# Brief: crop phenotyping buggy

## Who needs it and why
Plant breeders pay for plot measurements that are now taken by hand. Our young company sells scanning as a service. We need a walk-behind electric straddle buggy that carries a line-scanning lidar over field plots, with the first units out by next season.

## Field work
- Plots up to 1.5 m wide, crop up to 1.3 m tall, no contact with the crop
- The scanner sees the full plot width at the crop's top
- Powered adjustment: working height by at least 0.7 m, wheel track by at least 0.4 m
- At least 1.3 m/s, 3 hours of driving per charge
- Climbs long 10% slopes of firm soil; stands unpowered on 20%
- Dust, dew, mud and showers

## Carries
- Lidar: 160 x 107 x 124 mm, 2.3 kg, 24 V, Ethernet, 70° fan; four M6 threads in its back, 120 x 50 mm apart
- 10 kg of further sensors beside it

## Safety
- One operator walks behind; letting go of the control stops the buggy within 1 m on the level
- Emergency stop to ISO 13850

## Transport and service
- Under 250 kg, to spare the soil
- Rides on a trailer 2.5 m wide and 4 m long; passes a 2.3 m high shed door
- A drive wheel can be taken out in the field with hand tools

## Volume and cost
- Ten a year
- Parts and assembly under €25,000 each
- No money for dedicated tooling; details will change after the first season
- 24 V system

# The design

**1. Loads from the brief**

I size for 250 kg plus 10 kg of sensors: 2,550 N, or 640 N a wheel on average. A tyre dragged sideways at a friction of 0.8 adds 510 N at the soil. Height and track must both change under this load, in dust.

**2. Legs that swing and lift**

- A gantry with telescopic beams and columns would need 0.7 m of sliding travel in each column, under side load and in dust. It loses.
- Instead, four parallelogram legs carry a central hub. Links of 950 mm moving ±25° lift the hub by 2 x 950 x sin 25° = 803 mm, and the uprights stay vertical.
- Each leg also swings about a vertical shaft in the hub. Tie rods join front and rear kingpins on each side; changing their length by ±300 mm moves the track from 2.15 to 2.60 m with links level. At either end of the lift it is 1.89 to 2.40 m.
- Hub, two legs and tie rod would sway as a four-bar linkage. Meshing gear sectors on each side make front and rear legs swing equally.

**3. Lift drive**

A 24 V, 6 kN self-locking actuator lies across each parallelogram. It uses 242 mm of its 250 mm stroke. Its effective lever is shortest with the hub raised, at 199 mm. There the wheel load needs 640 x 0.861 = 551 N m and a tyre scrubbing sideways, with the legs at their steepest, 510 x 0.401 / cos 50° = 318 N m. Together that is 869 / 0.199 = 4.4 kN. Position feedback keeps the four in step.

**4. Leg structure**

- Links are 50.8 mm square tube in 6061, the upper ones with 2.1 mm walls and the lower ones with 4.76 mm. Laser-cut cheeks with milled blocks between them form brackets and uprights.
- Lifting at a standstill scrubs the front tyres and may put 10.8 kN on one wall of the lower link's inner eye. A 2.1 mm wall should tear at 14.9 kN, and a torn eye could drop the hub. The thicker wall should hold 14.9 x 4.76 / 2.1 = 33.8 kN, three times the load, for about 5 kg more in all. Load and strength are estimates to be tested, and operators should roll while lifting.
- The side load bends the kingpin most at its lower bush, 1,107 mm above the soil: 510 x 1.107 = 565 N m. The 34.925 x 4.76 mm tube has a section modulus of 3,010 mm³, so it sees 188 MPa. In 6061 that leaves little margin, so the kingpins are 7075.
- Swing shafts run in plastic bushes in base plate and deck, 390 mm apart. The end blocks of each bracket sit close to those bushes, which keeps shaft bending low.

**5. Track drive**

Scrubbing at the steepest leg angle asks 510 x tan 50° = 610 N of a tie rod. A planetary gear motor of 2.7 N m on a Tr16 x 4 screw gives about 1,450 N and locks itself. The screw hides in the tie rod's sleeve. At 110 rpm it moves 7 mm/s, so the full range takes about 80 s. Acetal bushes guide the tube and a wiper seals it.

**6. Wheels and traction**

- Two driven front wheels steer by speed difference; the rear pair are casters. Steering all four would add two drives without a need in the brief.
- In reverse, free casters would swing round and reach in to 654 mm from the centre line, where the plot ends at 750. So each has a sprung plunger in its dust plate, which drops into the crank and locks it trailing. A tyre scrubbing sideways puts 510 x 0.21 / 0.074 = 1.4 kN on the 12 mm pin. The operator rolls forward until the casters trail, sets both pins, and lifts them again before turning.
- A gear motor at the axle would put an 84 mm deep gearbox among the stems. I place it in the side box above and run an 08B chain down inside a hollow fork leg 30 mm thick.
- A 10% slope needs 255 N, and rolling at an assumed 8% another 204 N: 459 N. Each wheel gives 85 N m, so the pair gives 2 x 85 / 0.335 = 507 N.
- 86 rpm through 15 and 30 teeth is 43 rpm, or 1.5 m/s.
- Peak wheel torque of 150 N m pulls the chain with 150 / 0.0608 = 2.5 kN.
- The spring-applied brakes hold 2 x 130 / 0.335 = 776 N, against 500 N on a 20% slope.

**7. Scanner mount**

Two boom tubes, 285 mm apart, run right through the hub and carry a mast and top beam of slotted profile. Lidar and sensors hang 0.9 m ahead of the hub: 12.3 x 9.81 x 0.9 = 109 N m, or 380 N of push and pull in the tubes, to which mast and beam add their own weight. Slots let further sensors go anywhere along the beam without drilling. The lidar window travels from 1.76 to 2.56 m above the soil.

**8. Energy, control and cables**

- Each side box holds a 25.6 V, 40 Ah battery and its controller, low down and near its motor. Computer, safety relay and lift electronics sit in the hub on rubber buffers.
- The joystick's trigger is the enable. The stop button has two monitored loops; it breaks the enable at once and opens both contactors 1.2 s later.
- Harnesses follow upper links and uprights in clips, with hanging loops at the joints. Each actuator lead has a service loop for lift and swing.

**9. Making ten a year**

The cost aim and the ban on tooling settle the processes. Nothing needs a mould or die of its own, and a changed hole costs only a new file.

- *Laser-cut, some folded:* hub walls, boxes, doors and prows in 5052; cheeks, base plate, deck and fork plates in 6061. Bush seats and pivots are bored afterwards.
- *Sawn:* links, boom tubes, fork strips, mast and beam. Ends stay square or take a simple mitre.
- *Milled:* swing and kingpin blocks, foot clamps.
- *Turned:* axles, sleeves, screw housing, sprocket carriers and acetal bushes.
- *Welded:* caster cranks and posts in steel; link lugs and box seams in aluminium.
- *Sintered nylon:* the console housing.
- *Bought:* 19-inch motorcycle wheels, actuators, gear motors, cast tube clamps, bearings, batteries, electronics.

**10. Assembly and service**

1. Screw posts, walls and deck to the base plate; slide in the leg brackets and drop the swing shafts through.
2. Fit tray, electronics, shell and lid.
3. Pin on upper link, actuator, lower link and upright.
4. Build each fork round its wheel; add crown, motor, chain, kingpin and box. The width drive enters the sleeve before the box is set on.
5. Join the caster unit to the tie rod and raise the side frame into its two uprights.
6. Fit boom, mast, lidar, console and harnesses. Connect batteries last.

To free a drive wheel, undo the four carrier screws through plugged holes and pull the axle. The outer spacer drops, and the wheel moves outward and down. Sprocket and chain stay in the fork.

**11. Check against the brief**

- *Crop height 1.3 m:* met, 1.51 m when raised. The mast's foot sets this, as it hangs 335 mm below the hub.
- *Plot width 1.5 m:* met driving forward. Raised and at the widest track, the tightest place is the tablet's inner corner, 780 mm from the centre line against 750. Met backing straight out with the casters locked, as they then stay where they trail; how well the buggy keeps its line is to be tested. Turning, and reversing with free casters, belong outside the plot.
- *Scan width:* met, 2 x 1.263 x tan 35° = 1.77 m at a 1.3 m crop top.
- *Height adjustment 0.7 m:* met, 0.80 m.
- *Track adjustment 0.4 m:* met, 0.45 m with links level and 0.51 m at both ends of the lift.
- *Lidar and 10 kg of sensors:* the mount fits; shake on rough soil to be tested.
- *Speed 1.3 m/s:* met, 1.5 m/s.
- *Three hours:* to be tested. 2,048 Wh at an estimated 510 W gives 4 hours.
- *10% slope:* 507 N against 459 N by calculation, but with only a tenth in hand on an assumed rolling drag. Drag and motor heat on a long climb are to be measured; soft soil will use peak torque.
- *Standing on 20%:* brake torque is 1.55 times the need, and about 1.3 standing obliquely at the narrowest track. Tyre grip to be tested.
- *Stop within 1 m:* 0.8 m by calculation, from a 0.15 g ramp; to be tested.
- *ISO 13850:* designed for; to be assessed.
- *250 kg:* estimated at 215 kg; to be weighed.
- *Trailer:* met, 2.29 x 3.44 m when lowered and narrow.
- *Shed door:* met, 2.01 m.
- *Wheel removal:* met by the layout, once that corner is jacked up.
- *Weather:* to be tested. Fans breathe through filtered louvres, so boxes and hub are not sealed.
- *24 V:* met, with batteries of 25.6 V nominal and 24 V drives.
- *€25,000:* not costed; prices for parts and hours for assembly must be added up before release. Tool-free processes, bought wheels and cast clamps serve it.
- *No dedicated tooling:* missed by one simple jig that holds swing shaft and gear sector for welding; the buyer has yet to say whether it may be made. If not, shaft and sector need a notch and tab that set their angle.
- *First units by next season:* not shown. The new brakes must be designed and delivery times obtained first.

Weak spots, both still open:

- Fully raised and at its shortest, the buggy may tip at 0.38 g. At 215 kg the unpowered brakes give 776 / (215 x 9.81) = 0.37 g, which leaves no margin: a safe stop without power is missed there, and the braking test at full height comes first. The motors need two-stage brakes that, even without power, give half their force at once, 388 N or 0.18 g, and the rest after a fixed delay, whether or not the buggy stands: half would not hold it on a 20% slope. They cost more and need room in the side boxes. Still to be worked out are what holds the second stage off for that delay once the power is gone, how one hand release frees both stages, and where the longer brake and its leads go. Down a 10% slope, which pulls the buggy and its sensors with 221 N, half the force needs 1.5 x 225 / (388 - 221) = 2.0 s to stop them. The delay must be longer than that, or the full force comes while the buggy still rolls; the braking test must include that descent.
- If the transport lever is left locked, the width motor trips. Whether that will do for the first units, or the lever needs a switch, is still to be asked of the buyer.

The model that follows still has the single-stage brakes. They must be changed before it is released.

design.py (build123d, millimetres) builds the pieces and their assembly, and ends with product, the parts list, where each made piece names the folder of its shop programs. Its other words: bodies: what moves as one, the first standing still; joins: how the copies of a body hold; joints: a tree, each at 0 in the pose drawn; stops: copies that meet at the end of a range; loops: pins that close a linkage; couples: gears, screws, belts and cables; rolls: how it runs on the floor; cables: drawn only; order: each copy with the way it comes from, and how far; show: about six seconds of the product at work; along: threaded on before the wire is fixed; carries: the load of its use; yearly: how many are made in a year; spec: the ratings, loads, sizes and flows of such a product; drives: what moves each axis; tools: tool points with their payload. Part 1 of 5:

FILE: design.py
"""Four-legged crop phenotyping buggy. It drives toward -y; +x is its left."""
import math
from contextlib import contextmanager
from functools import cache

from build123d import *


# ---------------------------------------------------------------- stock
SKIN, SKIN_R = 1.9, 2  # folded sheet and its inside radius
SHEET, CHEEK, PLATE, BLOCK = 3.04, 4.76, 9.53, 19.05
POST_D, KINGPIN_WALL, SHAFT_WALL = 34.925, 4.76, 2.1  # kingpins and swing shafts
TUBE_D, TUBE_WALL = 38.1, 2.1  # tie and boom tubes
GASKET, GASKET_SET = 5, 3.3  # soft foam as cut and as squeezed
SEAL, SEAL_SET = 1.5, 1.25  # sheet rubber likewise
PITCH = {3: 0.5, 4: 0.7, 5: 0.8, 6: 1, 8: 1.25, 10: 1.5, 12: 1.75, 16: 2}
CLEAR = {3: 3.4, 4: 4.5, 5: 5.5, 6: 6.6, 8: 9, 10: 11}
LEAD_IN = 0.5
EDGE_BREAK = 0.25  # the chamfer that the programs put on cut edges which a hand meets
CLINCH = {4: (5.4, 7.9), 5: (6.4, 8.7)}  # hole and body of self-clinching nuts
ENTRY = {"Lead": 16, "Harness": 20, "Console": 20}  # the thread that each kind of socket has in its panel

# ---------------------------------------------------------------- hub
HUB, HUB_FLAT = 300, 92  # half the octagon, half a flat
BASE_Z, DECK_Z, LID_Z = 1450, 1840, 2075  # top of base plate, underside of deck, top of lid
DECK_TOP = DECK_Z + PLATE
SHELL_TOP = LID_Z - SKIN - GASKET_SET
LID_LIP, LID_GAP, LID_SCREW_Y, LID_SCREW_Z = 22, 1.2, 55, 2060
LID_WASHER = 0.8  # it backs the lip under each lid screw
DECK_PLAY, DECK_RELIEF = 0.4, 2  # between deck and shell at the screws, and more at the corners, where the shell gives
BASE_WINDOW, DECK_WINDOW, WINDOW_END = 82, 66, 250  # cross-shaped windows in base plate and deck
STRUT = 15.875  # square posts between base plate and deck
STRUT_OFF, STRUT_OUT = HUB_FLAT - 2 * SKIN - STRUT / 2, 270
WALL_H, WALL_FLANGE, NOTCH_END = DECK_Z - BASE_Z - 0.3, 38, 278
STRUT_SCREWS = (75, WALL_H - 75)  # heights above the base plate
BELLY_T = 0.91
BELLY_SCREWS = ((0, -280), (130, -240), (240, -130))  # in each quarter
SHELL_SCREW = 40  # from the middle of each flat
BACKING_W, BACKING_T, BACKING_GAP = 168, 6.35, 5
HATCH_Z, HATCH, HATCH_COVER, HATCH_SCREWS = 1645, (110, 130), (172, 184), (136, 164)
HARNESS_X, HARNESS_Z = 64, 1790
BREATHER_AT, NOTCH_CLIP = (-64, 1519), 150
LEAD_Y, LEAD_Z, LEAD_LOOP_Z = 243, BASE_Z + WALL_H / 2, 1525  # actuator sockets in the notches, and the foot of each lead's loop
SENSOR_SOCKETS, SENSOR_SOCKET_Z = (-50, 0, 50), 1912
VENT_Z, GRILLE, GRILLE_T = 1990, 108, 10
FAN, FAN_T, FAN_PITCH, FAN_BORE = 80, 25, 71.5, 76  # standard 80 mm fan
BUFFER_D, BUFFER_H, BUFFER_AT = 25, 25, (80, 222)
TRAY, TRAY_HOLE, TRAY_WINDOW, TRAY_VENT = 245, 70, (170, 92), (50, 90)
TRAY_Z = DECK_TOP + BUFFER_H
BOARD, BOARD_T, BOARD_Y, BOARD_LIFT = (200, 120), 1.6, -135, 10
BOARD_HOLES = [(x, y) for x in (-94, 0, 94) for y in (-54, 54)]
LIFT_PLUGS = {"front right": (-72, 42), "rear right": (-28, 42), "rear left": (28, 42), "front left": (72, 42)}
BOARD_PLUGS = {"supply": (80, -42), "right side": (-70, -44), "left side": (-46, -44), "console": (-22, -44), "stop": (0, -44), "swivels": (22, -44), "computer": (46, -44)}
MODULES = {  # place on the tray and size
    "Computer": ((0, 135), (200, 130, 55)),
    "Ethernet switch": ((-180, 0), (70, 110, 30)),
    "Converter": ((180, 0), (70, 110, 32)),
    "Inertial unit": ((-85, 0), (50, 50, 24)),
    "Fuse block": ((85, 0), (50, 80, 34)),
    "Safety relay": ((-129, -115), (40, 70, 100)),
}
MODULE_EAR, MODULE_EAR_T = 12, 2

# ---------------------------------------------------------------- legs: x runs out from the swing axis
SWING, LEG, LEG_ANGLE = 170, 1290, 36.6
SWING_RANGE, LIFT_RANGE = 15, 25
KING_X = SWING + LEG * math.cos(math.radians(LEG_ANGLE))
KING_Y = SWING + LEG * math.sin(math.radians(LEG_ANGLE))
LINK, LINK_TUBE, LINK_WALL, LOWER_WALL, LINK_R = 950, 50.8, 2.1, 4.76, 4  # the lower link's eyes need the thicker wall
LOWER_TAIL = 33  # the lower link reaches this far past its inner pivot, between the cheeks
UPPER_X, UPPER_Z, LOWER_X, LOWER_Z = 105, 1822, 265, 1507  # inner pivots
GAP = 56  # between the cheeks
PIVOT_D, PIVOT_PLAY, PIVOT_R, PIVOT_THREAD = 16, 0.04, 28, 22
SLEEVE_SEAT, SLEEVE_L, SLEEVE_BORE, PRESS = 25, 53.6, 18, 0.07
UPRIGHT_FOOT, UPRIGHT_TOP, UPRIGHT_HALF = 1095, 1850, 36
NOSE_TIP = 56
CHEEK_SWEEP, CHEEK_WAIST = (-120, 1702), (-87, 1585)  # from the kingpin
BLOCK_ROWS = [1116 + 181 * row for row in range(5)]
BLOCK_SCREW, BLOCK_FRONT, BUSH_SEAT = 26, 33, 39
NOSE_TAB, NOSE_BAND = 24, 14  # the nose strip reaches back only at the blocks
OUTER_SPACERS = ((-63, 1840), (-186, 1840), (-79, 1437), (-46, 1234))
CHEEK_CLIPS = ((-106, 1715), (-56, 1325))
LINK_CLIPS, LINK_CLIP_Z, CLIP_REACH, CLIP_RISE, CLIP_T = (300, 560, 810), 12, 13.5, 8.3, 1.6
RIVET_HOLE = 4.9
BRACKET_FOOT, BRACKET_TOP, BRACKET_SHOULDER = 1453, 1838, 70
BRACKET_SWEEP, BRACKET_WAIST = (142, 1608), (100, 1745)
INNER_SPACERS = ((130, 1482), (218, 1490))
SPACER_D, SPACER_THREAD = 12.7, 18
SWING_BLOCK_H, SWING_BLOCK_FRONT, SWING_BLOCK_R, SWING_BLOCK_RISE = 31.75, 47, 14, 9
SWING_D, SWING_BORE, SWING_LEAD = 34.7, 34.8, (1, 4)  # the ground shaft has 0.3 of play in its bushes and 0.1 in the blocks; the taper that it enters by
DOWEL_D, DOWEL_L, DOWEL_THREAD = 8, 12, 11  # shoulder screws in reamed seats dowel the blocks to the cheeks
DOWEL_SLOT = 8.6  # of each block's two shoulder screws, one stands in a slot of this length under its head
SWING_DOWEL_SEAT, KINGPIN_DOWEL_SEAT = 8, 6
SWING_BLOCK_Z = (BASE_Z + 2.9 + SWING_BLOCK_H / 2, 1655, DECK_Z - 2.1 - SWING_BLOCK_H / 2)
FITTED_D, FITTED_DEPTH = 10, 71  # shoulder screws that fix a bracket to its shaft
FITTED_PLAY = 0.2  # the upper screw locates the shaft; the lower has play in it
SHAFT_FOOT, SHAFT_TOP = 1441, 1864
SECTOR_MODULE, SECTOR_TEETH, SECTOR_T, SECTOR_Z, SECTOR_BACKLASH = 4, 85, 6.35, 1852, 0.6
SECTOR_HUB, SECTOR_WINDOW = 34, ((90, 30), (148, 42))
STOP_R, STOP_D, STOP_HOLE = 72, 10, 9.98
UPPER_EYE, LOWER_EYE = (80, -84), (842, 66)  # actuator pins, from each link's inner pivot
EYE_D, EYE_W, LUG_FOOT, LUG_R = 12, 20, 110, 15
EYE_PIN, EYE_SPACER = 50, 10  # the lugs stand over the link's side walls, and spacers centre the eye
LUG_GAP = EYE_PIN - 2 * CHEEK
ACTUATOR_TUBE, ACTUATOR_ROD = 530, 26
COLLAR_D, COLLAR_H, LUG_OUT, LUG_W, LUG_SCREW, SLIT = 50, 44.45, 44, 26, 34, 2
KING_BUSH_BORE, KING_BUSH_L, KING_BUSH_FLANGE, KING_BUSH_LEAD = 35.3, 20, 2, 1  # pressed in, it leaves 0.2 to 0.4 of play on the anodised drawn tube
KINGPIN_LEAD = 2  # the chamfers by which it enters bushes and foot clamp
THRUST_D, THRUST_H = 47, 10
THRUST_Z = BLOCK_ROWS[0] - BLOCK / 2 - KING_BUSH_FLANGE - THRUST_H
KEEPERS_Z = (BLOCK_ROWS[3] + 15, BLOCK_ROWS[4] - 17)  # screw heads that keep the kingpin in when the robot is hoisted, and the upper bush in its seat
FRONT_KING_TOP, REAR_KING_TOP = 1905, 1886
FOOT, FOOT_T, FOOT_H, FOOT_BOLTS, FOOT_SEAT, FOOT_SCREW_Z = 100, 10, 67, 76, 10, 52
FOOT_HOLE, FOOT_RECESS = 25, (31, 4)  # room for the caster's nut and for its washer
FOOT_SAW, FOOT_SAW_AT = 100, (60, 61)  # the slit is a saw's arc, on the lug's side only

# ---------------------------------------------------------------- side frames: u runs outward, y back from the front kingpin
WHEEL_R, RIM_R, BEAD_GRIP, WHEEL_HALF, SPOKES, KNOBS = 335, 241, 0.04, 55, 36, 36
AXLE_D, AXLE_THREAD = 20, 28
BEARING_FACE, BEARING_W, BEARING_GRIP = 52, 12, 0.015  # 6004 bearings in the hubs
AXLE_SPACER_D, AXLE_SPACER_BORE = 25.4, 20.58
AXLE_STOP, AXLE_FLANGE, AXLE_FLANGE_T, AXLE_PILOT = 96, 38, 3, 25  # the chain side spacer carries the axle and stops its shoulder
FORK_Y, FORK_TOP, FORK_FOOT, FORK_HALF, FORK_TAPER = 167, 773, 245, 105, 2.5
FORK_OUT, FORK_T, STRIP_W, STRIP_T = 100, 2.28, 25.4, 12.7
FORK_IN = FORK_OUT - STRIP_W - 2 * FORK_T
FORK_MID = (FORK_OUT + FORK_IN) / 2
BRIDGE_SCREWS, STRIP_BOLTS, SILL_BOLT, STAY_OFF = (20, 72, 125), (237, 440), 45, 57
SILL_DRAIN = 12
PORT_Z, PORT_D, PORT_LINER = 695, 114, 120
BRIDGE_T, BRIDGE_H, ARCH_R, ARCH_DROP = 9.53, 135, 50, 123
CROWN_TOP, CROWN_END = FORK_TOP + PLATE, 310
CHAIN_U, CHAIN_WINDOW = FORK_MID - 1, (23.5, 104)  # the chain's plane; its pins clear crown and plates by 3 a side
PROW_SHOULDER, PROW_TIP, PROW_END, PROW_TOP, PROW_SCREWS, PROW_SOCKET = -22, -135, 56, 964, (-5, 40), (5, -72)
PROW_SLOT = POST_D + 2
CHAIN_PITCH, CHAIN_LINKS, SMALL_TEETH, LARGE_TEETH, TOOTH_W, ROLLER = 12.7, 108, 15, 30, 7.2, 8.51  # 08B-1
CHAIN_CENTRES, CHAIN_PIN, CHAIN_PIN_L = 542.08, 4.45, 17
MOTOR_Z = WHEEL_R + CHAIN_CENTRES
CARRIER_D, CARRIER_PILOT, CARRIER_BORE, CARRIER_BOLTS = 88.9, 50, 27, 68
# A drive wheel comes out alone: the carrier's screws are undone through four plugged holes, the axle is pulled and the outer spacer drops;
# the wheel then moves 4 outward, off its pilot, and down. Carrier, sprocket and chain stay in the fork.
ACCESS_D = 18
MOUNT_U, MOUNT_T, MOUNT_W, MOUNT_FOOT, MOUNT_TOP, MOUNT_R = -57.6, 6.35, 132, 82, 955, 9.5
RIB_H, RIB_TOE = 64, 4  # gussets beside the gearbox
GUARD_HALF, GUARD_TOP, GUARD_W = 56, 950, 39  # hood over the motor's sprocket
GEARBOX, JACK_U, JACK_L, SLOT_WASHER = 116, 36, 70, 1.6
TENSION, TENSION_MID = 16, 6  # the motor drops 2 to close the chain, and rises 14 for 2% of wear
MOUNT_SCREWS = [(u, y) for u in (36, 68) for y in (-40, 40)]
MOTOR_SCREWS = [(y, z) for y in (-18, 18) for z in (-46, 46)]
BOX_FRONT, BOX_REAR, BOX_OUT, BOX_TOP, BOX_LIP, BOX_NOTCH = 58, 915, 126, 1035, 16, 274
BOX_SCREWS = [(u, 294) for u in (-80, 80)]  # inner and outer
FLOOR_CLAMP, FLOOR_CLAMP_R = (30, 32), 2  # nut plate of the inner screw
BOX_VENT, BOX_GROMMET, LEAD_HOLE = (42, 977), (60, 885), 12
SILL_IN = 76
DOOR_LIP, DOOR_GAP, DOOR_RANGE = 29, 2, 90
DOOR_SEAL = 15  # soft EPDM foam, under 15 kPa when squeezed by a third: 160 N on the latch
DOOR_OUT = BOX_OUT + GASKET_SET + SKIN
HINGES, HINGE_STUDS = (440, 790), (84, 112)
HINGE_PIN = (15, DOOR_GAP + SKIN + 6)  # out from the floor's stud, and down from the floor
LATCH_Z, LATCH_SLOT, LATCH_SCREWS, LATCH_AXIS = 958, (24, 80), (-48, 52), 30
COVER, COVER_H, COVER_WALL, COVER_R = (116, 148), 43, 4, 8
COVER_FLANGE, COVER_SCREWS = (152, 180), (138, 166)
ENCODER_SCREWS, ENCODER_OFF, TETHER_T = 90, 3, 0.4  # the screws lie outside the chain's track
BATTERY, BATTERY_U, BATTERY_Y, TERMINALS = (170, 300, 165), 35, 670, (62, 120)
STRAP_W, STRAP_FOOT, PAD_L = 80, 30, 140
WALL_SCREWS_Z, DRIVER_Y, CONTACTOR_Y = (808, 960), (600, 775), 820
FUSE_AT, FUSE_SCREWS, ISOLATOR_AT = (58, 402), 70, (-30, 840)
INLET_AT, INLET, INLET_FLAP = (72, 880), (52, 64), (80, 100)  # surface-mounted charging inlet; its flap slopes from top to bottom
INLET_BODY, INLET_DEPTH, INLET_SCREWS = 32, 24, (38, 48)
TIE_U, TIE_Z, TIE_RANGE = -45, 998, 300
SLEEVE_D, SLEEVE_WALL, SLEEVE_FRONT, SLEEVE_REAR = 47.625, 2.4, 38, 1225
SLEEVE_FIT, MOUTH_FIT = 42.2, 42.45  # what passes the welded sleeve's raw bore, and the bush in its front mouth
SLEEVE_LEAN, HOUSING_SPREAD = 20, 20  # its holes look at the door, a little downward
STUB_FRONT, STUB_REAR, STUB_PIN, STUB_PIN_D, TIE_REAR = -190, 82, 68, 10, 85
CLAMP_L, GUIDE_L, GUIDE_FRONT = 64, 145, 1160
LEAD_HOLE_Y, DISC_Y, DISC_T = 92, 234, 12  # width drive
HOUSING_Y, HOUSING_L, HOUSING_SCREW, THRUST_Y = 256, 35, 7, 270
JOURNAL_D, THRUST_SEAT, THRUST_W = 10, 30, 14  # 3200 double-row angular contact bearing, 6.5 kN static either way; the journal lies within the screw's 11.5 core
THRUST_GROOVE, THRUST_GROOVE_W = 31.4, 1.3  # DIN 472 30 x 1.2 behind it
SCREW_D, SCREW_COLLAR_L, SCREW_COLLAR_GRIP, SCREW_THREAD = 16, 6, 0.02, 12
COUPLING_D, COUPLING_L, COUPLING_SET, COUPLING_PIN = 20, 32, 12.5, 25  # the pin goes in by one of the housing's screw holes
COUPLING_TAPPED, COUPLING_DRILLED = SCREW_THREAD + 2.5, SCREW_THREAD + 5
CLOCK_R, CLOCK_DEPTH = 16.3, 8  # a pin keeps the holes of disc and housing in line
NUT_Y, NUT_FLANGE, NUT_L, NUT_PIN, SCREW_END, SCREW_LEAD = 596, 6, 46, 22, 960, 4
NUT_TURN = 90  # the nut's steel pins stand square to the limit switches, which would sense them
RING_L, GUIDE_BUSH_L, BUSH_FLANGE = 44, 66, 5
GUIDE_BORE, GUIDE_STEP = 42.5, SLEEVE_REAR + BUSH_FLANGE - GUIDE_FRONT  # the locking jaw's bore, and where it begins in the clamp
LIMITS_Y = (NUT_Y - TIE_RANGE, NUT_Y + NUT_FLANGE + TIE_RANGE)  # 5 short of each hard stop
NUT_FLANGE_D, LIMIT_GAP = 41.8, 1  # the switches sense the nut's flange

# ---------------------------------------------------------------- casters: from the rear kingpin
SWIVEL_TOP, SWIVEL_H, DUST_T = 838, 38.1, 6.35
SWIVEL_SEAT, SWIVEL_W, SEAT_GRIP = 47, 15, 0.025  # 32005 bearings
RING_T, RING_GROOVE, RING_GROOVE_W = 1.75, 49.5, 1.85  # DIN 472 47 x 1.75 between their cups
SWIVEL_DEPTH = (SWIVEL_H - RING_T) / 2
SWIVEL_FOOT = SWIVEL_TOP - SWIVEL_H
STEM_D, STEM_SHOULDER, STEM_FOOT, STEM_THREAD = 25, 30, 722, 19  # it stands 5 or more through the crank's floor, for a fillet all round
STEM_SEAL, STEM_SEAL_W = 40, 5  # DIN 3760 shaft seal 30 x 40 x 5 under the greased bearings
CRANK_TOP, CRANK_NOSE, CRANK_DEPTHS = 762, 26, (24, 52)
CASTER_U, CASTER_TUBE, CASTER_WALL, CASTER_FOOT, TRAIL = -112, 50.8, 1.6, 228, 210
ARM_T, ARM_H, ARM_R, ARM_BOLTS, ARM_NOSE = 7.94, 76.2, 28, (24, 50), 25.4
POST_SLEEVE, POST_HOLE, WELD_CHAMFER = 12.7, 12.9, 1  # the bolts clamp through these sleeves
ARM_FACE = CASTER_U + CASTER_TUBE / 2 + ARM_T
SENSOR_ROD, SENSOR_ROD_SEAT, SENSOR_SCREW, SENSOR_CAP = 4, 8, 14, 40
ROD_GUIDE_L, ROD_GUIDE_FLANGE = 10, 3
LOCK_AT, LOCK_PIN, LOCK_L, LOCK_EAR = 74, 12, 33, 44  # plunger that locks a caster trailing: inboard of the stem; the dust plate reaches out for it

# ---------------------------------------------------------------- boom and console
BOOM_Z, BOOM_REAR = (1505, 1790), 670
SOCKET_D, SOCKET_T, SOCKET_BOSS, SOCKET_L, SOCKET_BOLTS = 88.9, 8, 61, 29, (25, 68)
SOCKET_BORE, SOCKET_CUT = 38.3, 9  # the anodised tube slides in it until the slit collar is drawn shut
SOCKET_SCREW, SOCKET_SPOT = (8, -24.5, 20), 11.113  # where the collar's screw bears, and its spot face
SOCKET_EXIT = (-10, *SOCKET_SCREW[1:])  # a second spot face, where its thread runs out
PROFILE_W, PROFILE_H, SLOT_PITCH = 100, 50, 25  # 25-series slotted profile
SLOT_OPEN, SLOT_LIP, SLOT_W, SLOT_SIDE, SLOT_DEEP, SLOT_FLOOR = 6.5, 2.2, 12, 4.6, 7.8, 6.5
MAST_REAR, MAST_FOOT, BEAM_Z, BEAM_REAR, BEAM_FRONT, CAP_T = -885, 1105, 2362, -583, -1531, 16
MAST_TIES = (1700, 1945, 2170)
GUSSET_REACH, GUSSET_DROP = 200, 165
GUSSET_SCREWS = [(y, z) for y in (25, 180) for z in (12.5, 37.5)] + [(y, z) for y in (12.5, 37.5) for z in (-30, -140)]
LIDAR_Y, LIDAR_Z, LIDAR = -1150, 2224, (160, 107, 124)
LIDAR_PLUGS, LIDAR_PLUG_Z, LIDAR_PLUG_L = (-55, -90), 24, 44
LIDAR_SHELF, LIDAR_DISC, LIDAR_BOLTS, SHELF_SCREWS = 120, 92, 120, (35, 100)
CONSOLE_Y, CONSOLE, CONSOLE_TOP, CONSOLE_WALL, CONSOLE_SLOPE = 621, (196, 180, 182), 62, 4, (50, 80)
CONSOLE_SCREWS = (176, 160)
BAR_D, BAR_L, BAR_AT, GRIP_L = 19.05, 600, (100, -58), 135
CONSOLE_IN = 96  # the tube runs on inside and carries the handlebar
JOYSTICK_AT, STOP_AT, CONSOLE_SOCKETS = (38, 70), (52, -88), {"Console": (-60, -75), "Lead": (-66, -30)}
STALK_Y, STALK_ANGLE, STALK_D, STALK_FOOT, STALK_TOP = 516, 70, 25.4, 40, 465
STALK_ROLL = -18  # it leans inboard, clear of a hand on the joystick at full throw
CONSOLE_BREATHER = (-66, 152)

# ================================================================ modelling aids
X, Y, Z = Vector(1, 0, 0), Vector(0, 1, 0), Vector(0, 0, 1)
ON_FOOT = (Align.CENTER, Align.CENTER, Align.MIN)
CUT = Mode.SUBTRACT
BOTH = (-1, 1)


def sin(angle):
    return math.sin(math.radians(angle))


def cos(angle):
    return math.cos(math.radians(angle))


def tan(angle):
    return math.tan(math.radians(angle))


def polar(r, angle):
    return (r * cos(angle), r * sin(angle))


def grid(width, height, x=0, y=0):
    """The corners of a rectangle about (x, y)."""
    return [(x + i * width / 2, y + j * height / 2) for i in BOTH for j in BOTH]


def quarters(points):
    """The points, repeated in all four quarters."""
    return [(x * cos(a) - y * sin(a), x * sin(a) + y * cos(a)) for a in (0, 90, 180, 270) for x, y in points]


def octagon(grow=0.0, relief=0):
    half, flat = HUB + grow, HUB_FLAT + grow * tan(22.5) - relief
    return quarters([(-flat, -half), (flat, -half)])


def beside(points, distance):
    """An open polyline, moved to its left."""
    points = [Vector(*p) for p in points]
    lefts = [Z.cross((b - a).normalized()) for a, b in zip(points, points[1:])]
    pairs = zip([lefts[0], *lefts], [*lefts, lefts[-1]])
    return [tuple(p + (a + b) * (distance / (1 + a.dot(b))))[:2] for p, (a, b) in zip(points, pairs)]


def block(xs, ys, zs, mode=Mode.ADD):
    with Locations((min(xs), min(ys), min(zs))):
        Box(*(max(span) - min(span) for span in (xs, ys, zs)), align=Align.MIN, mode=mode)


def rods(spots, along, d, length, mode=Mode.ADD):
    with Locations(*[Plane(spot, z_dir=along) for spot in spots]):
        Cylinder(d / 2, length, align=ON_FOOT, mode=mode)


def bores(spots, along, d, depth):
    rods(spots, along, d, depth, CUT)


def lead_in(spots, along, d, size=LEAD_IN):
    """A chamfer at the mouth of each bore."""
    with Locations(*[Plane(spot, z_dir=along) for spot in spots]):
        Cone(d / 2 + size, d / 2, size, align=ON_FOOT, mode=CUT)


def circles(spots, d):
    """Round holes in the open sketch."""
    with Locations(*spots):
        Circle(d / 2, mode=CUT)


def outline(points, plane=Plane.XY, radius=0):
    with BuildSketch(plane) as sketch:
        with BuildLine():
            Polyline(*points, close=True)
        make_face()
        if radius:
            fillet(sketch.vertices(), radius)
    return sketch.sketch


def half_section(*points):
    """A turned piece's half section, as (radius, z)."""
    return outline(points, Plane.XZ)


@cache
def tap_hole(d, depth):
    """A blind thread, its tap drill three pitches deeper, and the drill's point."""
    core, floor = (d - PITCH[d]) / 2, depth + 3 * PITCH[d]
    with BuildPart() as hole:
        revolve(half_section((0, 0), (d / 2, 0), (d / 2, depth), (core, depth), (core, floor), (0, floor + core / tan(59))), Axis.Z)
    return hole.part


@cache
def drill_hole(d, depth):
    """A blind hole and the drill's point."""
    with BuildPart() as hole:
        revolve(half_section((0, 0), (d / 2, 0), (d / 2, depth), (0, depth + d / 2 / tan(59))), Axis.Z)
    return hole.part


def tapped(spots, along, d, depth):
    hole = tap_hole(d, depth)
    with Locations(*[Plane(spot, z_dir=along) for spot in spots]):
        add(hole, mode=CUT)


def blind_holes(spots, along, d, depth):
    hole = drill_hole(d, depth)
    with Locations(*[Plane(spot, z_dir=along) for spot in spots]):
        add(hole, mode=CUT)


def bent_line(points, radii):
    """A polyline with an arc at each corner."""
    points = [Vector(*p) for p in points]
    last = points[0]
    for before, corner, after, r in zip(points, points[1:], points[2:], radii):
        back, on = (before - corner).normalized(), (after - corner).normalized()
        half = back.get_angle(on) / 2
        start, end = corner + back * r / tan(half), corner + on * r / tan(half)
        Line(last, start)
        ThreePointArc(start, corner + (back + on).normalized() * (r / sin(half) - r), end)
        last = end
    Line(last, points[-1])


def folded(points, t=SKIN, r=SKIN_R, plane=Plane.XY):
    """The section of a folded sheet that lies to the left of the polyline."""
    ways = [Vector(*b) - Vector(*a) for a, b in zip(points, points[1:])]
    turns_left = [a.cross(b).Z > 0 for a, b in zip(ways, ways[1:])]
    other = beside(points, t)
    with BuildSketch(plane) as sketch:
        with BuildLine():
            bent_line(points, [r + t if left else r for left in turns_left])
            bent_line(other, [r if left else r + t for left in turns_left])
            Line(points[0], other[0])
            Line(points[-1], other[-1])
        make_face()
    return sketch.sketch


def pan(corners, lip):
    """A sheet on z = 0 with a lip folded up along each side; the corners are closed to a hairline and sealed."""
    points = [Vector(*p) for p in corners]
    turn = 360 / len(points)
    bend = SKIN + SKIN_R
    with BuildPart() as part:
        extrude(outline(beside([corners[-1], *corners, corners[0]], bend)[1:-1]), SKIN, dir=Z)
        for a, b in zip(points, points[1:] + points[:1]):
            along, length = (b - a).normalized(), (b - a).length
            out = along.cross(Z)
            relief, corner = bend * tan(turn / 2) + 1, SKIN * tan(turn / 2) + 0.2
            side = Plane(a + along * relief, x_dir=out, z_dir=-along)
            extrude(folded([(-bend - 1, 0), (0, 0), (0, lip)], plane=side), length - 2 * relief, dir=along)
            wall = [(corner, bend + 1), (length - corner, bend + 1), (length - corner, lip), (corner, lip)]
            extrude(outline(wall, Plane(a, x_dir=along, z_dir=out)), SKIN, dir=-out)
    return part.part


def tube(d, wall, length):
    with BuildSketch() as ring:
        Circle(d / 2)
        Circle(d / 2 - wall, mode=CUT)
    return extrude(ring.sketch, length)


def square_tube(side, wall, r, plane):
    with BuildSketch(plane) as sketch:
        RectangleRounded(side, side, r)
        RectangleRounded(side - 2 * wall, side - 2 * wall, max(r - wall, 0.5), mode=CUT)
    return sketch.sketch


def bush_section(bore, d, length, lead=LEAD_IN):
    """A plain ring's half section, all four edges broken."""
    a, b = bore / 2, d / 2
    return half_section((a + lead, 0), (b - lead, 0), (b, lead), (b, length - lead), (b - lead, length), (a + lead, length), (a, length - lead), (a, lead))


# ================================================================ made pieces: hub
STRUTS = quarters([(s * STRUT_OFF, -STRUT_OUT) for s in BOTH])
SWING_AXES = grid(2 * SWING, 2 * SWING)
SOCKET_HOLES = grid(*SOCKET_BOLTS)


def frame_plate(corners, window):
    """Base plate and deck: an octagon with a window and the four swing bush seats."""
    with BuildSketch() as sketch:
        add(outline(corners, radius=5))
        add(outline(quarters([(-window, -WINDOW_END), (window, -WINDOW_END), (window, -window)]), radius=15), mode=CUT)
        circles(SWING_AXES, BUSH_SEAT)
        circles(STRUTS, CLEAR[8])
    return sketch.sketch


def make_base_plate():
    with BuildPart() as part:
        extrude(frame_plate(octagon(), BASE_WINDOW), PLATE)
        lead_in([(x, y, PLATE) for x, y in SWING_AXES], -Z, BUSH_SEAT)
        bores(quarters(BELLY_SCREWS), Z, 5, PLATE)
        with Locations(*STRUTS):
            Cone(9, CLEAR[8] / 2, 9 - CLEAR[8] / 2, align=ON_FOOT, mode=CUT)
    return part.part


def make_deck():
    with BuildPart() as part:
        extrude(frame_plate(octagon(-SKIN - DECK_PLAY, DECK_RELIEF), DECK_WINDOW), PLATE)
        lead_in(SWING_AXES, Z, BUSH_SEAT)
        bores(grid(2 * SWING, 2 * (SWING - STOP_R)), Z, STOP_HOLE, PLATE)
        bores(grid(2 * BUFFER_AT[0], 2 * BUFFER_AT[1]), Z, 6, PLATE)
        for out in (X, Y, -X, -Y):
            tapped([out * (HUB - SKIN - DECK_PLAY) + Z.cross(out) * s * SHELL_SCREW + Z * PLATE / 2 for s in BOTH], -out, 4, 10)
    return part.part


def make_belly():
    with BuildPart() as part:
        with BuildSketch():
            add(outline(octagon(1), radius=5))
            circles(quarters(BELLY_SCREWS), CLEAR[5])
        extrude(amount=BELLY_T)
    return part.part


def make_hub_strut():
    length = DECK_Z - BASE_Z
    with BuildPart() as part:
        Box(STRUT, STRUT, length, align=ON_FOOT)
        tapped([(0, 0, 0)], Z, 8, 20)
        tapped([(0, 0, length)], -Z, 8, 20)
        bores([(-STRUT / 2, 0, z) for z in STRUT_SCREWS], X, 4, STRUT)
    return part.part


def hub_wall():
    """The face of one arm of the hub's cross, standing on the base plate."""
    with BuildPart() as part:
        extrude(folded([(-HUB_FLAT, WALL_FLANGE - HUB), (-HUB_FLAT, -HUB), (HUB_FLAT, -HUB), (HUB_FLAT, WALL_FLANGE - HUB)]), WALL_H, dir=Z)
        bores([(-HUB_FLAT, -STRUT_OUT, z) for z in STRUT_SCREWS], X, CLEAR[4], 2 * HUB_FLAT)
    return part.part


def make_side_wall():
    return hub_wall()


def make_notch_wall():
    """The angle behind a leg's bracket; it tucks under the flanges of the faces, and is turned over for the other hand."""
    face = HUB_FLAT - SKIN
    with BuildPart() as part:
        extrude(folded([(face, -NOTCH_END), (face, -face), (NOTCH_END, -face)]), WALL_H, dir=Z)
        bores([(face, -STRUT_OUT, z) for z in STRUT_SCREWS], -X, CLEAR[4], SKIN)
        bores([(STRUT_OUT, -face, z) for z in STRUT_SCREWS], Y, CLEAR[4], SKIN)
        bores([(face, -LEAD_Y, LEAD_Z - BASE_Z)], -X, 16.3, SKIN)
        bores([(face, -NOTCH_CLIP, z) for z in STRUT_SCREWS], -X, CLEAR[5], SKIN)
    return part.part


def boom_holes(bolt, harness, breather, screw, foot):
    """What end wall and backing plate have in common, seen from the front, above the height foot."""
    with BuildSketch() as sketch:
        for z in BOOM_Z:
            with Locations((0, z - foot)):
                Circle(TUBE_D / 2 + 0.5)
                with Locations(*SOCKET_HOLES):
                    Circle(bolt / 2)
        with Locations(*[(s * HARNESS_X, HARNESS_Z - foot) for s in BOTH]):
            Circle(harness / 2)
        with Locations((BREATHER_AT[0], BREATHER_AT[1] - foot)):
            Circle(breather / 2)
        with Locations((0, HATCH_Z - foot)):
            RectangleRounded(*HATCH, 10)
            with Locations(*grid(*HATCH_SCREWS)):
                Circle(screw / 2)
    return sketch.sketch


def make_end_wall():
    with BuildPart() as part:
        add(hub_wall())
        extrude(Plane.XZ.offset(HUB) * boom_holes(CLEAR[6], 20.4, 16.3, CLEAR[4], BASE_Z), SKIN, dir=Y, mode=CUT)
    return part.part


def make_backing_plate():
    height = DECK_Z - BASE_Z - 2 * BACKING_GAP
    with BuildPart() as part:
        with BuildSketch():
            with Locations((0, height / 2)):
                RectangleRounded(BACKING_W, height, 5)
            add(boom_holes(6, 20, 16, 4, BASE_Z + BACKING_GAP), mode=CUT)
        extrude(amount=BACKING_T)
    return part.part


def make_service_cover():
    with BuildPart() as part:
        with BuildSketch():
            RectangleRounded(*HATCH_COVER, 6)
            circles(grid(*HATCH_SCREWS), CLEAR[4])
        extrude(amount=SKIN)
    return part.part


def make_hub_shell():
    """Half of the upper octagon: an end face, two diagonals and a side face."""
    seam = SKIN * tan(22.5) + 0.1
    points = [(-HUB_FLAT + seam, -HUB), *octagon()[1:4], (HUB_FLAT + seam * cos(45), HUB - seam * sin(45))]
    with BuildPart() as part:
        extrude(folded(points), SHELL_TOP - DECK_Z, dir=Z)
        bores([(0, -HUB, VENT_Z - DECK_Z)], Y, FAN_BORE, SKIN)
        bores([(x, -HUB, z) for x, z in grid(FAN_PITCH, FAN_PITCH, 0, VENT_Z - DECK_Z)], Y, CLEAR[4], SKIN)
        bores([(x, -HUB, SENSOR_SOCKET_Z - DECK_Z) for x in SENSOR_SOCKETS], Y, 16.3, SKIN)
        bores([(s * SHELL_SCREW, -HUB, PLATE / 2) for s in BOTH], Y, CLEAR[4], SKIN)
        bores([(HUB, s * SHELL_SCREW, PLATE / 2) for s in BOTH], -X, CLEAR[4], SKIN)
        bores([(HUB, s * LID_SCREW_Y, LID_SCREW_Z - DECK_Z) for s in BOTH], -X, CLINCH[4][0], SKIN)
    return part.part


def make_hub_lid():
    half = HUB + LID_GAP + SKIN
    with BuildPart() as part:
        add(pan(octagon(LID_GAP + SKIN), LID_LIP))
        bores([(-half, s * LID_SCREW_Y, LID_Z - LID_SCREW_Z) for s in BOTH], X, CLEAR[4], 2 * half)
    return part.part


def make_lid_gasket():
    with BuildPart() as part:
        with BuildSketch():
            add(outline(octagon(), radius=4))
            add(outline(octagon(-12), radius=4), mode=CUT)
        extrude(amount=GASKET)
    return part.part


def module_screws(name):
    (x, y), (_, depth, _) = MODULES[name]
    return [(x, y + s * (depth + MODULE_EAR) / 2) for s in BOTH]


def make_electronics_tray():
    with BuildPart() as part:
        with BuildSketch():
            add(outline(octagon(TRAY - HUB), radius=10))
            circles([(0, 0)], TRAY_HOLE)
            circles(grid(2 * BUFFER_AT[0], 2 * BUFFER_AT[1]), CLEAR[6])
            circles([(x, y + BOARD_Y) for x, y in BOARD_HOLES], 3)
            circles([spot for name in MODULES for spot in module_screws(name)], CLINCH[4][0])
            with Locations((0, BOARD_Y), MODULES["Computer"][0]):
                RectangleRounded(*TRAY_WINDOW, 10, mode=CUT)
            with Locations(MODULES["Ethernet switch"][0], MODULES["Converter"][0]):
                RectangleRounded(*TRAY_VENT, 10, mode=CUT)
        extrude(amount=SHEET)
    return part.part


def make_leg_board():
    with BuildPart() as part:
        with BuildSketch():
            Rectangle(*BOARD)
            circles(BOARD_HOLES, 3.2)
        extrude(amount=BOARD_T)
    return part.part


# ================================================================ made pieces: legs
def make_swing_shaft():
    bore, r, length, (lead, taper) = POST_D / 2 - SHAFT_WALL, SWING_D / 2, SHAFT_TOP - SHAFT_FOOT, SWING_LEAD
    with BuildPart() as part:
        revolve(half_section((bore, 0), (r - lead, 0), (r, taper), (r, length - LEAD_IN), (r - LEAD_IN, length), (bore, length)), Axis.Z)
        for z, d in zip(SWING_BLOCK_Z[1:], (FITTED_D + FITTED_PLAY, FITTED_D)):
            bores([(-POST_D / 2, 0, z - SHAFT_FOOT)], X, d, POST_D)
    return part.part


def make_swing_sector():
    """Eleven involute teeth, set a quarter pitch off centre so that two like sectors mesh."""
    step, pitch_r = 360 / SECTOR_TEETH, SECTOR_MODULE * SECTOR_TEETH / 2
    root, tip = pitch_r - 1.25 * SECTOR_MODULE, pitch_r + SECTOR_MODULE

    def half_tooth(r):
        roll = math.acos(pitch_r * cos(20) / r)
        return step / 4 + math.degrees(tan(20) - math.radians(20) - math.tan(roll) + roll - SECTOR_BACKLASH / 4 / pitch_r)

    middles = [(k + 0.25) * step for k in range(-5, 6)]
    with BuildPart() as part:
        with BuildSketch():
            with BuildLine():
                last = polar(SECTOR_HUB, -100)
                for middle in middles:
                    rising = [polar(r, middle - half_tooth(r)) for r in (root, pitch_r, tip)]
                    falling = [polar(r, middle + half_tooth(r)) for r in (tip, pitch_r, root)]
                    Line(last, rising[0])
                    ThreePointArc(*rising)
                    Line(rising[-1], falling[0])
                    ThreePointArc(*falling)
                    last = falling[-1]
                Line(last, polar(SECTOR_HUB, 100))
                ThreePointArc(polar(SECTOR_HUB, 100), (-SECTOR_HUB, 0), polar(SECTOR_HUB, -100))
            make_face()
            circles([(0, 0)], SWING_D + 0.25)
            add(outline([*[(x, -y) for x, y in SECTOR_WINDOW], *reversed(SECTOR_WINDOW)], radius=10), mode=CUT)
            reach = SWING_RANGE - math.degrees(0.2 / STOP_R)
            SlotArc(Edge.make_circle(STOP_R, start_angle=-reach, end_angle=reach), STOP_D + 0.4, mode=CUT)
        extrude(amount=SECTOR_T)
    return part.part


SWING_BLOCK_SCREWS = [(s * BLOCK_SCREW, -s * SWING_BLOCK_RISE) for s in BOTH]


def make_swing_block():
    middle = SWING_BLOCK_H / 2
    with BuildPart() as part:
        with BuildSketch() as plan:
            with Locations(((SWING_BLOCK_FRONT - UPRIGHT_HALF) / 2, 0)):
                Rectangle(SWING_BLOCK_FRONT + UPRIGHT_HALF, GAP)
            fillet(plan.vertices().group_by(Axis.X)[-1], SWING_BLOCK_R)
            circles([(0, 0)], SWING_BORE)
        extrude(amount=SWING_BLOCK_H)
        lead_in([(0, 0, 0)], Z, SWING_BORE)
        lead_in([(0, 0, SWING_BLOCK_H)], -Z, SWING_BORE)
        for s in BOTH:
            spots = [(x, s * GAP / 2, middle + z) for x, z in SWING_BLOCK_SCREWS]
            tapped(spots, -s * Y, 6, 22)
            blind_holes(spots, -s * Y, DOWEL_D, SWING_DOWEL_SEAT)
        with Locations(Plane((SWING_BLOCK_FRONT, 0, middle), z_dir=-X)):
            Cylinder(FITTED_D / 2, FITTED_DEPTH, align=ON_FOOT, mode=CUT)
            with Locations((0, 0, FITTED_DEPTH)):
                Cone(FITTED_D / 2, 0, FITTED_D / 2 / tan(59), align=ON_FOOT, mode=CUT)
        bores([(0, 0, middle)], -X, 8, UPRIGHT_HALF)
    return part.part


INNER_DOWELS = [(x, level + z) for level in SWING_BLOCK_Z for x, z in SWING_BLOCK_SCREWS]
INNER_PIVOTS = [(UPPER_X, UPPER_Z), (LOWER_X, LOWER_Z)]
OUTER_SCREWS = [(s * BLOCK_SCREW, z) for z in BLOCK_ROWS[1:-1] for s in BOTH]
OUTER_DOWELS = [(s * BLOCK_SCREW, z) for z in (BLOCK_ROWS[0], BLOCK_ROWS[-1]) for s in BOTH]
OUTER_PIVOTS = [(x + LINK - LEG, z) for x, z in INNER_PIVOTS]


def above(points, foot):
    return [(x, z - foot) for x, z in points]


def dowel_holes(spots):
    """For each block, in the open sketch: a round hole that places it, and a slot, pointing at that hole, that keeps it level."""
    holes, slots = spots[::2], spots[1::2]
    run = Vector(slots[0]) - Vector(holes[0])
    circles(holes, DOWEL_D)
    with Locations(*slots):
        SlotOverall(DOWEL_SLOT, DOWEL_D, rotation=math.degrees(math.atan2(run.Y, run.X)), mode=CUT)


def make_inner_cheek():
    r = PIVOT_R
    with BuildPart() as part:
        with BuildSketch():
            with BuildLine(Plane.XY.shift_origin((0, -LOWER_Z, 0))):
                Polyline((UPPER_X, UPPER_Z + r), (BRACKET_SHOULDER, BRACKET_TOP), (-UPRIGHT_HALF, BRACKET_TOP), (-UPRIGHT_HALF, BRACKET_FOOT), (UPPER_X, BRACKET_FOOT), (LOWER_X, LOWER_Z - r))
                ThreePointArc((LOWER_X, LOWER_Z - r), (LOWER_X + r, LOWER_Z), (LOWER_X, LOWER_Z + r))
                ThreePointArc((LOWER_X, LOWER_Z + r), BRACKET_SWEEP, BRACKET_WAIST)
                neck = (UPPER_X + r * cos(20), UPPER_Z - r * sin(20))
                Line(BRACKET_WAIST, neck)
                ThreePointArc(neck, (UPPER_X + r, UPPER_Z), (UPPER_X, UPPER_Z + r))
            make_face()
            circles(above(INNER_PIVOTS, LOWER_Z), PIVOT_D)
            dowel_holes(above(INNER_DOWELS, LOWER_Z))
            circles(above(INNER_SPACERS, LOWER_Z), CLEAR[6])
        extrude(amount=CHEEK)
    return part.part


def make_outer_cheek():
    (top_x, _), (knee_x, _) = OUTER_PIVOTS
    r = PIVOT_R
    with BuildPart() as part:
        with BuildSketch() as plan:
            with BuildLine(Plane.XY.shift_origin((0, -UPRIGHT_FOOT, 0))):
                Polyline(CHEEK_WAIST, (knee_x - r, LOWER_Z), (-UPRIGHT_HALF - 2, UPRIGHT_FOOT), (UPRIGHT_HALF, UPRIGHT_FOOT), (UPRIGHT_HALF, UPRIGHT_TOP), (top_x, UPRIGHT_TOP))
                ThreePointArc((top_x, UPRIGHT_TOP), (top_x - r, UPPER_Z), (top_x, UPPER_Z - r))
                ThreePointArc((top_x, UPPER_Z - r), CHEEK_SWEEP, CHEEK_WAIST)
            make_face()
            fillet(plan.vertices().filter_by_position(Axis.X, -UPRIGHT_HALF - 3, UPRIGHT_HALF + 1), 5)
            fillet(plan.vertices().filter_by_position(Axis.Y, LOWER_Z - UPRIGHT_FOOT - 1, CHEEK_WAIST[1] - UPRIGHT_FOOT + 1), 80)
            circles(above(OUTER_PIVOTS, UPRIGHT_FOOT), PIVOT_D)
            dowel_holes(above(OUTER_DOWELS, UPRIGHT_FOOT))
            circles(above([*OUTER_SCREWS, *OUTER_SPACERS], UPRIGHT_FOOT), CLEAR[6])
            circles(above(CHEEK_CLIPS, UPRIGHT_FOOT), CLEAR[5])
        extrude(amount=CHEEK)
    return part.part


def make_nose_strip():
    half = GAP / 2
    with BuildPart() as part:
        extrude(folded([(-UPRIGHT_HALF, -half), (UPRIGHT_HALF + 1, -half), (NOSE_TIP, 0), (UPRIGHT_HALF + 1, half), (-UPRIGHT_HALF, half)]), UPRIGHT_TOP - UPRIGHT_FOOT, dir=Z)
        for spots, d in ((OUTER_SCREWS, CLEAR[6]), (OUTER_DOWELS, DOWEL_D + 0.4)):
            bores([(x, -half, z - UPRIGHT_FOOT) for x, z in spots], Y, d, GAP)
        for low, high in zip(BLOCK_ROWS, BLOCK_ROWS[1:]):
            notch = [(x, z - UPRIGHT_FOOT) for x, z in ((-2 * UPRIGHT_HALF, low + NOSE_TAB / 2), (NOSE_BAND, low + NOSE_TAB / 2), (NOSE_BAND, high - NOSE_TAB / 2), (-2 * UPRIGHT_HALF, high - NOSE_TAB / 2))]
            extrude(outline(notch, Plane.XZ, 8), half, both=True, mode=CUT)
    return part.part


def make_kingpin_block():
    half = GAP / 2 - SKIN
    with BuildPart() as part:
        with BuildSketch():
            with Locations(((BLOCK_FRONT - UPRIGHT_HALF) / 2, 0)):
                RectangleRounded(BLOCK_FRONT + UPRIGHT_HALF, 2 * half, 2)
            circles([(0, 0)], BUSH_SEAT)
        extrude(amount=BLOCK)
        lead_in([(0, 0, BLOCK)], -Z, BUSH_SEAT)
        for s in BOTH:
            spots = [(x * BLOCK_SCREW, s * half, BLOCK / 2) for x in BOTH]
            tapped(spots, -s * Y, 6, 20)
            blind_holes(spots, -s * Y, DOWEL_D, KINGPIN_DOWEL_SEAT)
    return part.part


def make_cheek_spacer():
    with BuildPart() as part:
        Cylinder(SPACER_D / 2, GAP, align=ON_FOOT)
        chamfer(part.edges().filter_by(GeomType.CIRCLE), 0.5)
        tapped([(0, 0, 0)], Z, 6, SPACER_THREAD)
        tapped([(0, 0, GAP)], -Z, 6, SPACER_THREAD)
    return part.part


def link(wall, tail=LINK_TUBE / 2):
    half = LINK_TUBE / 2
    with BuildPart() as part:
        extrude(square_tube(LINK_TUBE, wall, LINK_R, Plane.YZ.offset(-tail)), tail + LINK + half)
        bores([(0, -half, 0), (LINK, -half, 0)], Y, SLEEVE_SEAT, LINK_TUBE)
    return part.part


def make_lower_link():
    return link(LOWER_WALL, LOWER_TAIL)

def make_upper_link():
    with BuildPart() as part:
        add(link(LINK_WALL))
        bores([(x, -LINK_TUBE / 2, LINK_CLIP_Z) for x in LINK_CLIPS], Y, RIVET_HOLE, LINK_TUBE)
    return part.part


def lug(eye):
    height = abs(eye[1]) - LINK_TUBE / 2
    with BuildPart() as part:
        with BuildSketch():
            with BuildLine():
                flank = polar(LUG_R, math.degrees(math.acos(LUG_R / math.hypot(LUG_FOOT / 2, height)) - math.atan2(height, LUG_FOOT / 2)))
                Polyline((-flank[0], height + flank[1]), (-LUG_FOOT / 2, 0), (LUG_FOOT / 2, 0), (flank[0], height + flank[1]))
                ThreePointArc((flank[0], height + flank[1]), (0, height + LUG_R), (-flank[0], height + flank[1]))
            make_face()
            circles([(0, height)], EYE_D + 0.2)
        extrude(amount=CHEEK)
    return part.part


def make_upper_lug():
    return lug(UPPER_EYE)


def make_lower_lug():
    return lug(LOWER_EYE)


def make_link_sleeve():
    with BuildPart() as part:
        revolve(bush_section(SLEEVE_BORE, SLEEVE_SEAT + PRESS, SLEEVE_L), Axis.Z)
    return part.part


def make_pivot_pin():
    length = GAP + 2 * CHEEK
    with BuildPart() as part:
        Cylinder((PIVOT_D - PIVOT_PLAY) / 2, length, align=ON_FOOT)
        chamfer(part.edges().filter_by(GeomType.CIRCLE), 0.6)
        tapped([(0, 0, 0)], Z, 10, PIVOT_THREAD)
        tapped([(0, 0, length)], -Z, 10, PIVOT_THREAD)
    return part.part


def kingpin(foot, top):
    with BuildPart() as part:
        tube(POST_D, KINGPIN_WALL, top - foot)
        chamfer(part.edges().filter_by(GeomType.CIRCLE).group_by(SortBy.RADIUS)[-1], KINGPIN_LEAD)
        bores([(0, 0, z - foot) for z in KEEPERS_Z], -X, 5, POST_D)
    return part.part


def make_front_kingpin():
    return kingpin(CROWN_TOP + FOOT_SEAT, FRONT_KING_TOP)


def make_rear_kingpin():
    foot = SWIVEL_TOP + FOOT_SEAT
    with BuildPart() as part:
        add(kingpin(foot, REAR_KING_TOP))
        bores([(0, 0, REAR_KING_TOP - SENSOR_SCREW - foot)], -X, 4, POST_D)
    return part.part


def clamp_ring():
    """A ring with one lug, in plan."""
    with BuildSketch() as sketch:
        Circle(COLLAR_D / 2)
        Rectangle(LUG_OUT, LUG_W, align=(Align.MIN, Align.CENTER))
        fillet(sketch.vertices().group_by(Axis.X)[-1], 3)
        fillet(sketch.vertices().filter_by_position(Axis.X, 1, COLLAR_D / 2 - 1), 10)
    return sketch.sketch


def clamp_screw_hole(z):
    bores([(LUG_SCREW, 0, z)], Y, CLEAR[8], LUG_W)
    bores([(LUG_SCREW, 0, z)], -Y, 8, LUG_W)


def make_kingpin_collar():
    with BuildPart() as part:
        extrude(clamp_ring(), COLLAR_H)
        bores([(0, 0, 0)], Z, 35, COLLAR_H)
        lead_in([(0, 0, 0)], Z, 35)
        lead_in([(0, 0, COLLAR_H)], -Z, 35)
        clamp_screw_hole(COLLAR_H / 2)
        block((0, LUG_OUT), (-SLIT / 2, SLIT / 2), (0, COLLAR_H), CUT)
    return part.part


def make_kingpin_bush():
    """It runs dry. Its flange, from z = 0 on, hangs under the block, so the entering kingpin pushes it into its seat."""
    bore, seat, flange = KING_BUSH_BORE / 2, (BUSH_SEAT + PRESS) / 2, THRUST_D / 2
    mouth, end, lead = KING_BUSH_FLANGE, KING_BUSH_FLANGE - KING_BUSH_L, KING_BUSH_LEAD
    with BuildPart() as part:
        revolve(half_section((bore, end), (seat - LEAD_IN, end), (seat, end + lead), (seat, 0), (flange, 0), (flange, mouth), (bore + lead, mouth), (bore, mouth - lead)), Axis.Z)
    return part.part


def make_thrust_ring():
    """The upright stands on its hard-anodised face, by the flange of the lower bush."""
    with BuildPart() as part:
        revolve(bush_section(POST_D + 0.3, THRUST_D, THRUST_H), Axis.Z)
    return part.part


def make_foot_clamp():
    with BuildPart() as part:
        with BuildSketch():
            RectangleRounded(FOOT, FOOT, 10)
            circles(grid(FOOT_BOLTS, FOOT_BOLTS), CLEAR[8])
        extrude(amount=FOOT_T)
        extrude(clamp_ring(), FOOT_H)
        bores([(0, 0, FOOT_SEAT)], Z, 35, FOOT_H)
        bores([(0, 0, 0)], Z, FOOT_HOLE, FOOT_SEAT)
        bores([(0, 0, 0)], Z, *FOOT_RECESS)
        lead_in([(0, 0, FOOT_H)], -Z, 35)
        clamp_screw_hole(FOOT_SCREW_Z)
        bores([(FOOT_SAW_AT[0], -SLIT / 2, FOOT_SAW_AT[1])], Y, FOOT_SAW, SLIT)
    return part.part


# ================================================================ made pieces: drive fork
FORK_H = FORK_TOP - FORK_FOOT
STRIP_TOP = FORK_HALF - STRIP_T / 2 / cos(FORK_TAPER)  # a strip's middle, from the fork's middle


def on_strip(side, down):
    """A point on a strip's centre line: from the fork's middle, and above the axle."""
    return (side * (STRIP_TOP - down * sin(FORK_TAPER)), FORK_TOP - WHEEL_R - down * cos(FORK_TAPER))


FORK_SCREWS = [on_strip(s, down) for s in BOTH for down in BRIDGE_SCREWS]
FORK_STAYS = [(s * STAY_OFF, FORK_TOP - WHEEL_R - BRIDGE_SCREWS[0]) for s in BOTH]
FORK_BOLTS = [on_strip(s, down) for s in BOTH for down in STRIP_BOLTS] + [(s * SILL_BOLT, FORK_FOOT + STRIP_T / 2 - WHEEL_R) for s in BOTH]
CARRIER_HOLES = [polar(CARRIER_BOLTS / 2, angle) for angle in (45, 135, 225, 315)]


def fork_plate(axle_hole, *openings):
    top, foot, foot_half = FORK_TOP - WHEEL_R, FORK_FOOT - WHEEL_R, FORK_HALF - FORK_H * tan(FORK_TAPER)
    with BuildPart() as part:
        with BuildSketch():
            add(outline([(-foot_half, foot), (foot_half, foot), (FORK_HALF, top), (-FORK_HALF, top)], radius=2))
            circles(FORK_SCREWS + FORK_BOLTS + FORK_STAYS, CLEAR[5])
            circles([(0, 0)], axle_hole)
            for spots, d in openings:
                circles(spots, d)
        extrude(amount=FORK_T)
    return part.part


def make_fork_port_plate():
    return fork_plate(AXLE_D + 0.3, ([(0, PORT_Z - WHEEL_R)], PORT_LINER + 0.3))


def make_fork_cover_plate():
    return fork_plate(AXLE_PILOT, (CARRIER_HOLES, ACCESS_D))


def make_fork_chain_plate():
    return fork_plate(CARRIER_D + 4)


def make_fork_strip():
    length, lean = FORK_H / cos(FORK_TAPER), STRIP_T / 2 * tan(FORK_TAPER)
    down = Vector(cos(FORK_TAPER), -sin(FORK_TAPER), 0)
    with BuildPart() as part:
        extrude(outline([(-lean, -STRIP_T / 2), (length - lean, -STRIP_T / 2), (length + lean, STRIP_T / 2), (lean, STRIP_T / 2)]), STRIP_W, dir=Z)
        bores([(x, 0, 0) for x in BRIDGE_SCREWS + STRIP_BOLTS], Z, CLEAR[5], STRIP_W)
        tapped([(0, 0, STRIP_W / 2)], down, 6, 15)
    return part.part


SILL_HALF = FORK_HALF - (FORK_H - STRIP_T / 2) * tan(FORK_TAPER) - STRIP_T / cos(FORK_TAPER) - 0.5


def make_fork_sill():
    with BuildPart() as part:
        Box(2 * SILL_HALF, STRIP_T, STRIP_W, align=ON_FOOT)
        bores([(s * SILL_BOLT, 0, 0) for s in BOTH], Z, CLEAR[5], STRIP_W)
        bores([(0, -STRIP_T / 2, STRIP_W / 2)], Y, SILL_DRAIN, STRIP_T)
    return part.part


def make_fork_bridge():
    with BuildPart() as part:
        with BuildSketch():
            with Locations((0, -1)):
                Rectangle(2 * FORK_IN, BRIDGE_H - 1, align=(Align.CENTER, Align.MAX))
            circles([(0, -ARCH_DROP)], 2 * ARCH_R)
        extrude(amount=BRIDGE_T)
        for s in BOTH:
            tapped([(s * FORK_IN, -down, BRIDGE_T / 2) for down in BRIDGE_SCREWS], -s * X, 5, 14)
    return part.part


def make_port_liner():
    bore, seat, rib, width = PORT_D / 2, PORT_LINER / 2, PORT_LINER / 2 + 2.5, FORK_OUT - FORK_IN
    with BuildPart() as part:
        revolve(half_section((bore, 0), (seat, 0), (seat, FORK_T), (rib, FORK_T), (rib, width - FORK_T), (seat, width - FORK_T), (seat, width), (bore, width)), Axis.Z)
    return part.part


def prow_line(end):
    return [(-FORK_OUT, end), (-FORK_OUT, PROW_SHOULDER), (0, PROW_TIP), (FORK_OUT, PROW_SHOULDER), (FORK_OUT, end)]


CROWN_SCREWS = [(u * FORK_MID, FORK_Y + s * STRIP_TOP) for u in BOTH for s in BOTH]


def make_crown():
    nose = beside(prow_line(BOX_FRONT - 1), SKIN + 0.1)
    with BuildPart() as part:
        with BuildSketch() as plan:
            add(outline([(-FORK_OUT, CROWN_END), (-FORK_OUT, BOX_FRONT - 1), *nose, (FORK_OUT, BOX_FRONT - 1), (FORK_OUT, CROWN_END)]))
            fillet(plan.vertices().filter_by_position(Axis.Y, PROW_TIP, 0) + plan.vertices().group_by(Axis.Y)[-1], 5)
            with Locations((-CHAIN_U, FORK_Y)):
                RectangleRounded(*CHAIN_WINDOW, 6, mode=CUT)
            circles(grid(FOOT_BOLTS, FOOT_BOLTS), CLEAR[8])
            circles(CROWN_SCREWS, CLEAR[6])
            circles(BOX_SCREWS, CLEAR[5])
            circles([(MOUNT_U + u, FORK_Y + y) for u, y in MOUNT_SCREWS], 6)
            circles([(MOUNT_U + JACK_U, FORK_Y)], 8)
        extrude(amount=PLATE)
        for s in BOTH:
            tapped([(s * nose[-1][0], y, PLATE / 2) for y in PROW_SCREWS], -s * X, 4, 10)
    return part.part


def make_prow():
    with BuildPart() as part:
        extrude(folded(prow_line(PROW_END)), PROW_TOP - SKIN - FORK_TOP, dir=Z)
        bores([(-FORK_OUT, y, PLATE / 2) for y in PROW_SCREWS], X, CLEAR[4], 2 * FORK_OUT)
    return part.part


def make_prow_top():
    """Its slot is open to the rear, so the prow slides forward off the kingpin."""
    with BuildPart() as part:
        with BuildSketch():
            add(outline(prow_line(BOX_FRONT - GRILLE_T - 1), radius=SKIN + SKIN_R))
            circles([(0, 0)], PROW_SLOT)
            Rectangle(PROW_SLOT, BOX_FRONT, align=(Align.CENTER, Align.MIN), mode=CUT)
            circles([PROW_SOCKET], 20.4)
        extrude(amount=SKIN)
    return part.part


def axle_end(shoulder, way):
    """An M16 end, going outward from a shoulder."""
    return [(r, shoulder + way * z) for r, z in ((AXLE_D / 2 - 0.01, -0.6), (AXLE_D / 2 - 0.6, 0), (8, 0), (8, AXLE_THREAD - 1.5), (6.5, AXLE_THREAD), (0, AXLE_THREAD))]


def make_drive_axle():
    with BuildPart() as part:
        revolve(half_section(*reversed(axle_end(-AXLE_STOP, -1)), *axle_end(FORK_OUT - 0.4, 1)), Axis.Z)
    return part.part


def axle_spacer(length):
    with BuildPart() as part:
        revolve(bush_section(AXLE_SPACER_BORE, AXLE_SPACER_D, length, 0.3), Axis.Z)
    return part.part


def make_hub_spacer():
    return axle_spacer(2 * (BEARING_FACE - BEARING_W))


def make_outer_spacer():
    return axle_spacer(FORK_IN - BEARING_FACE)
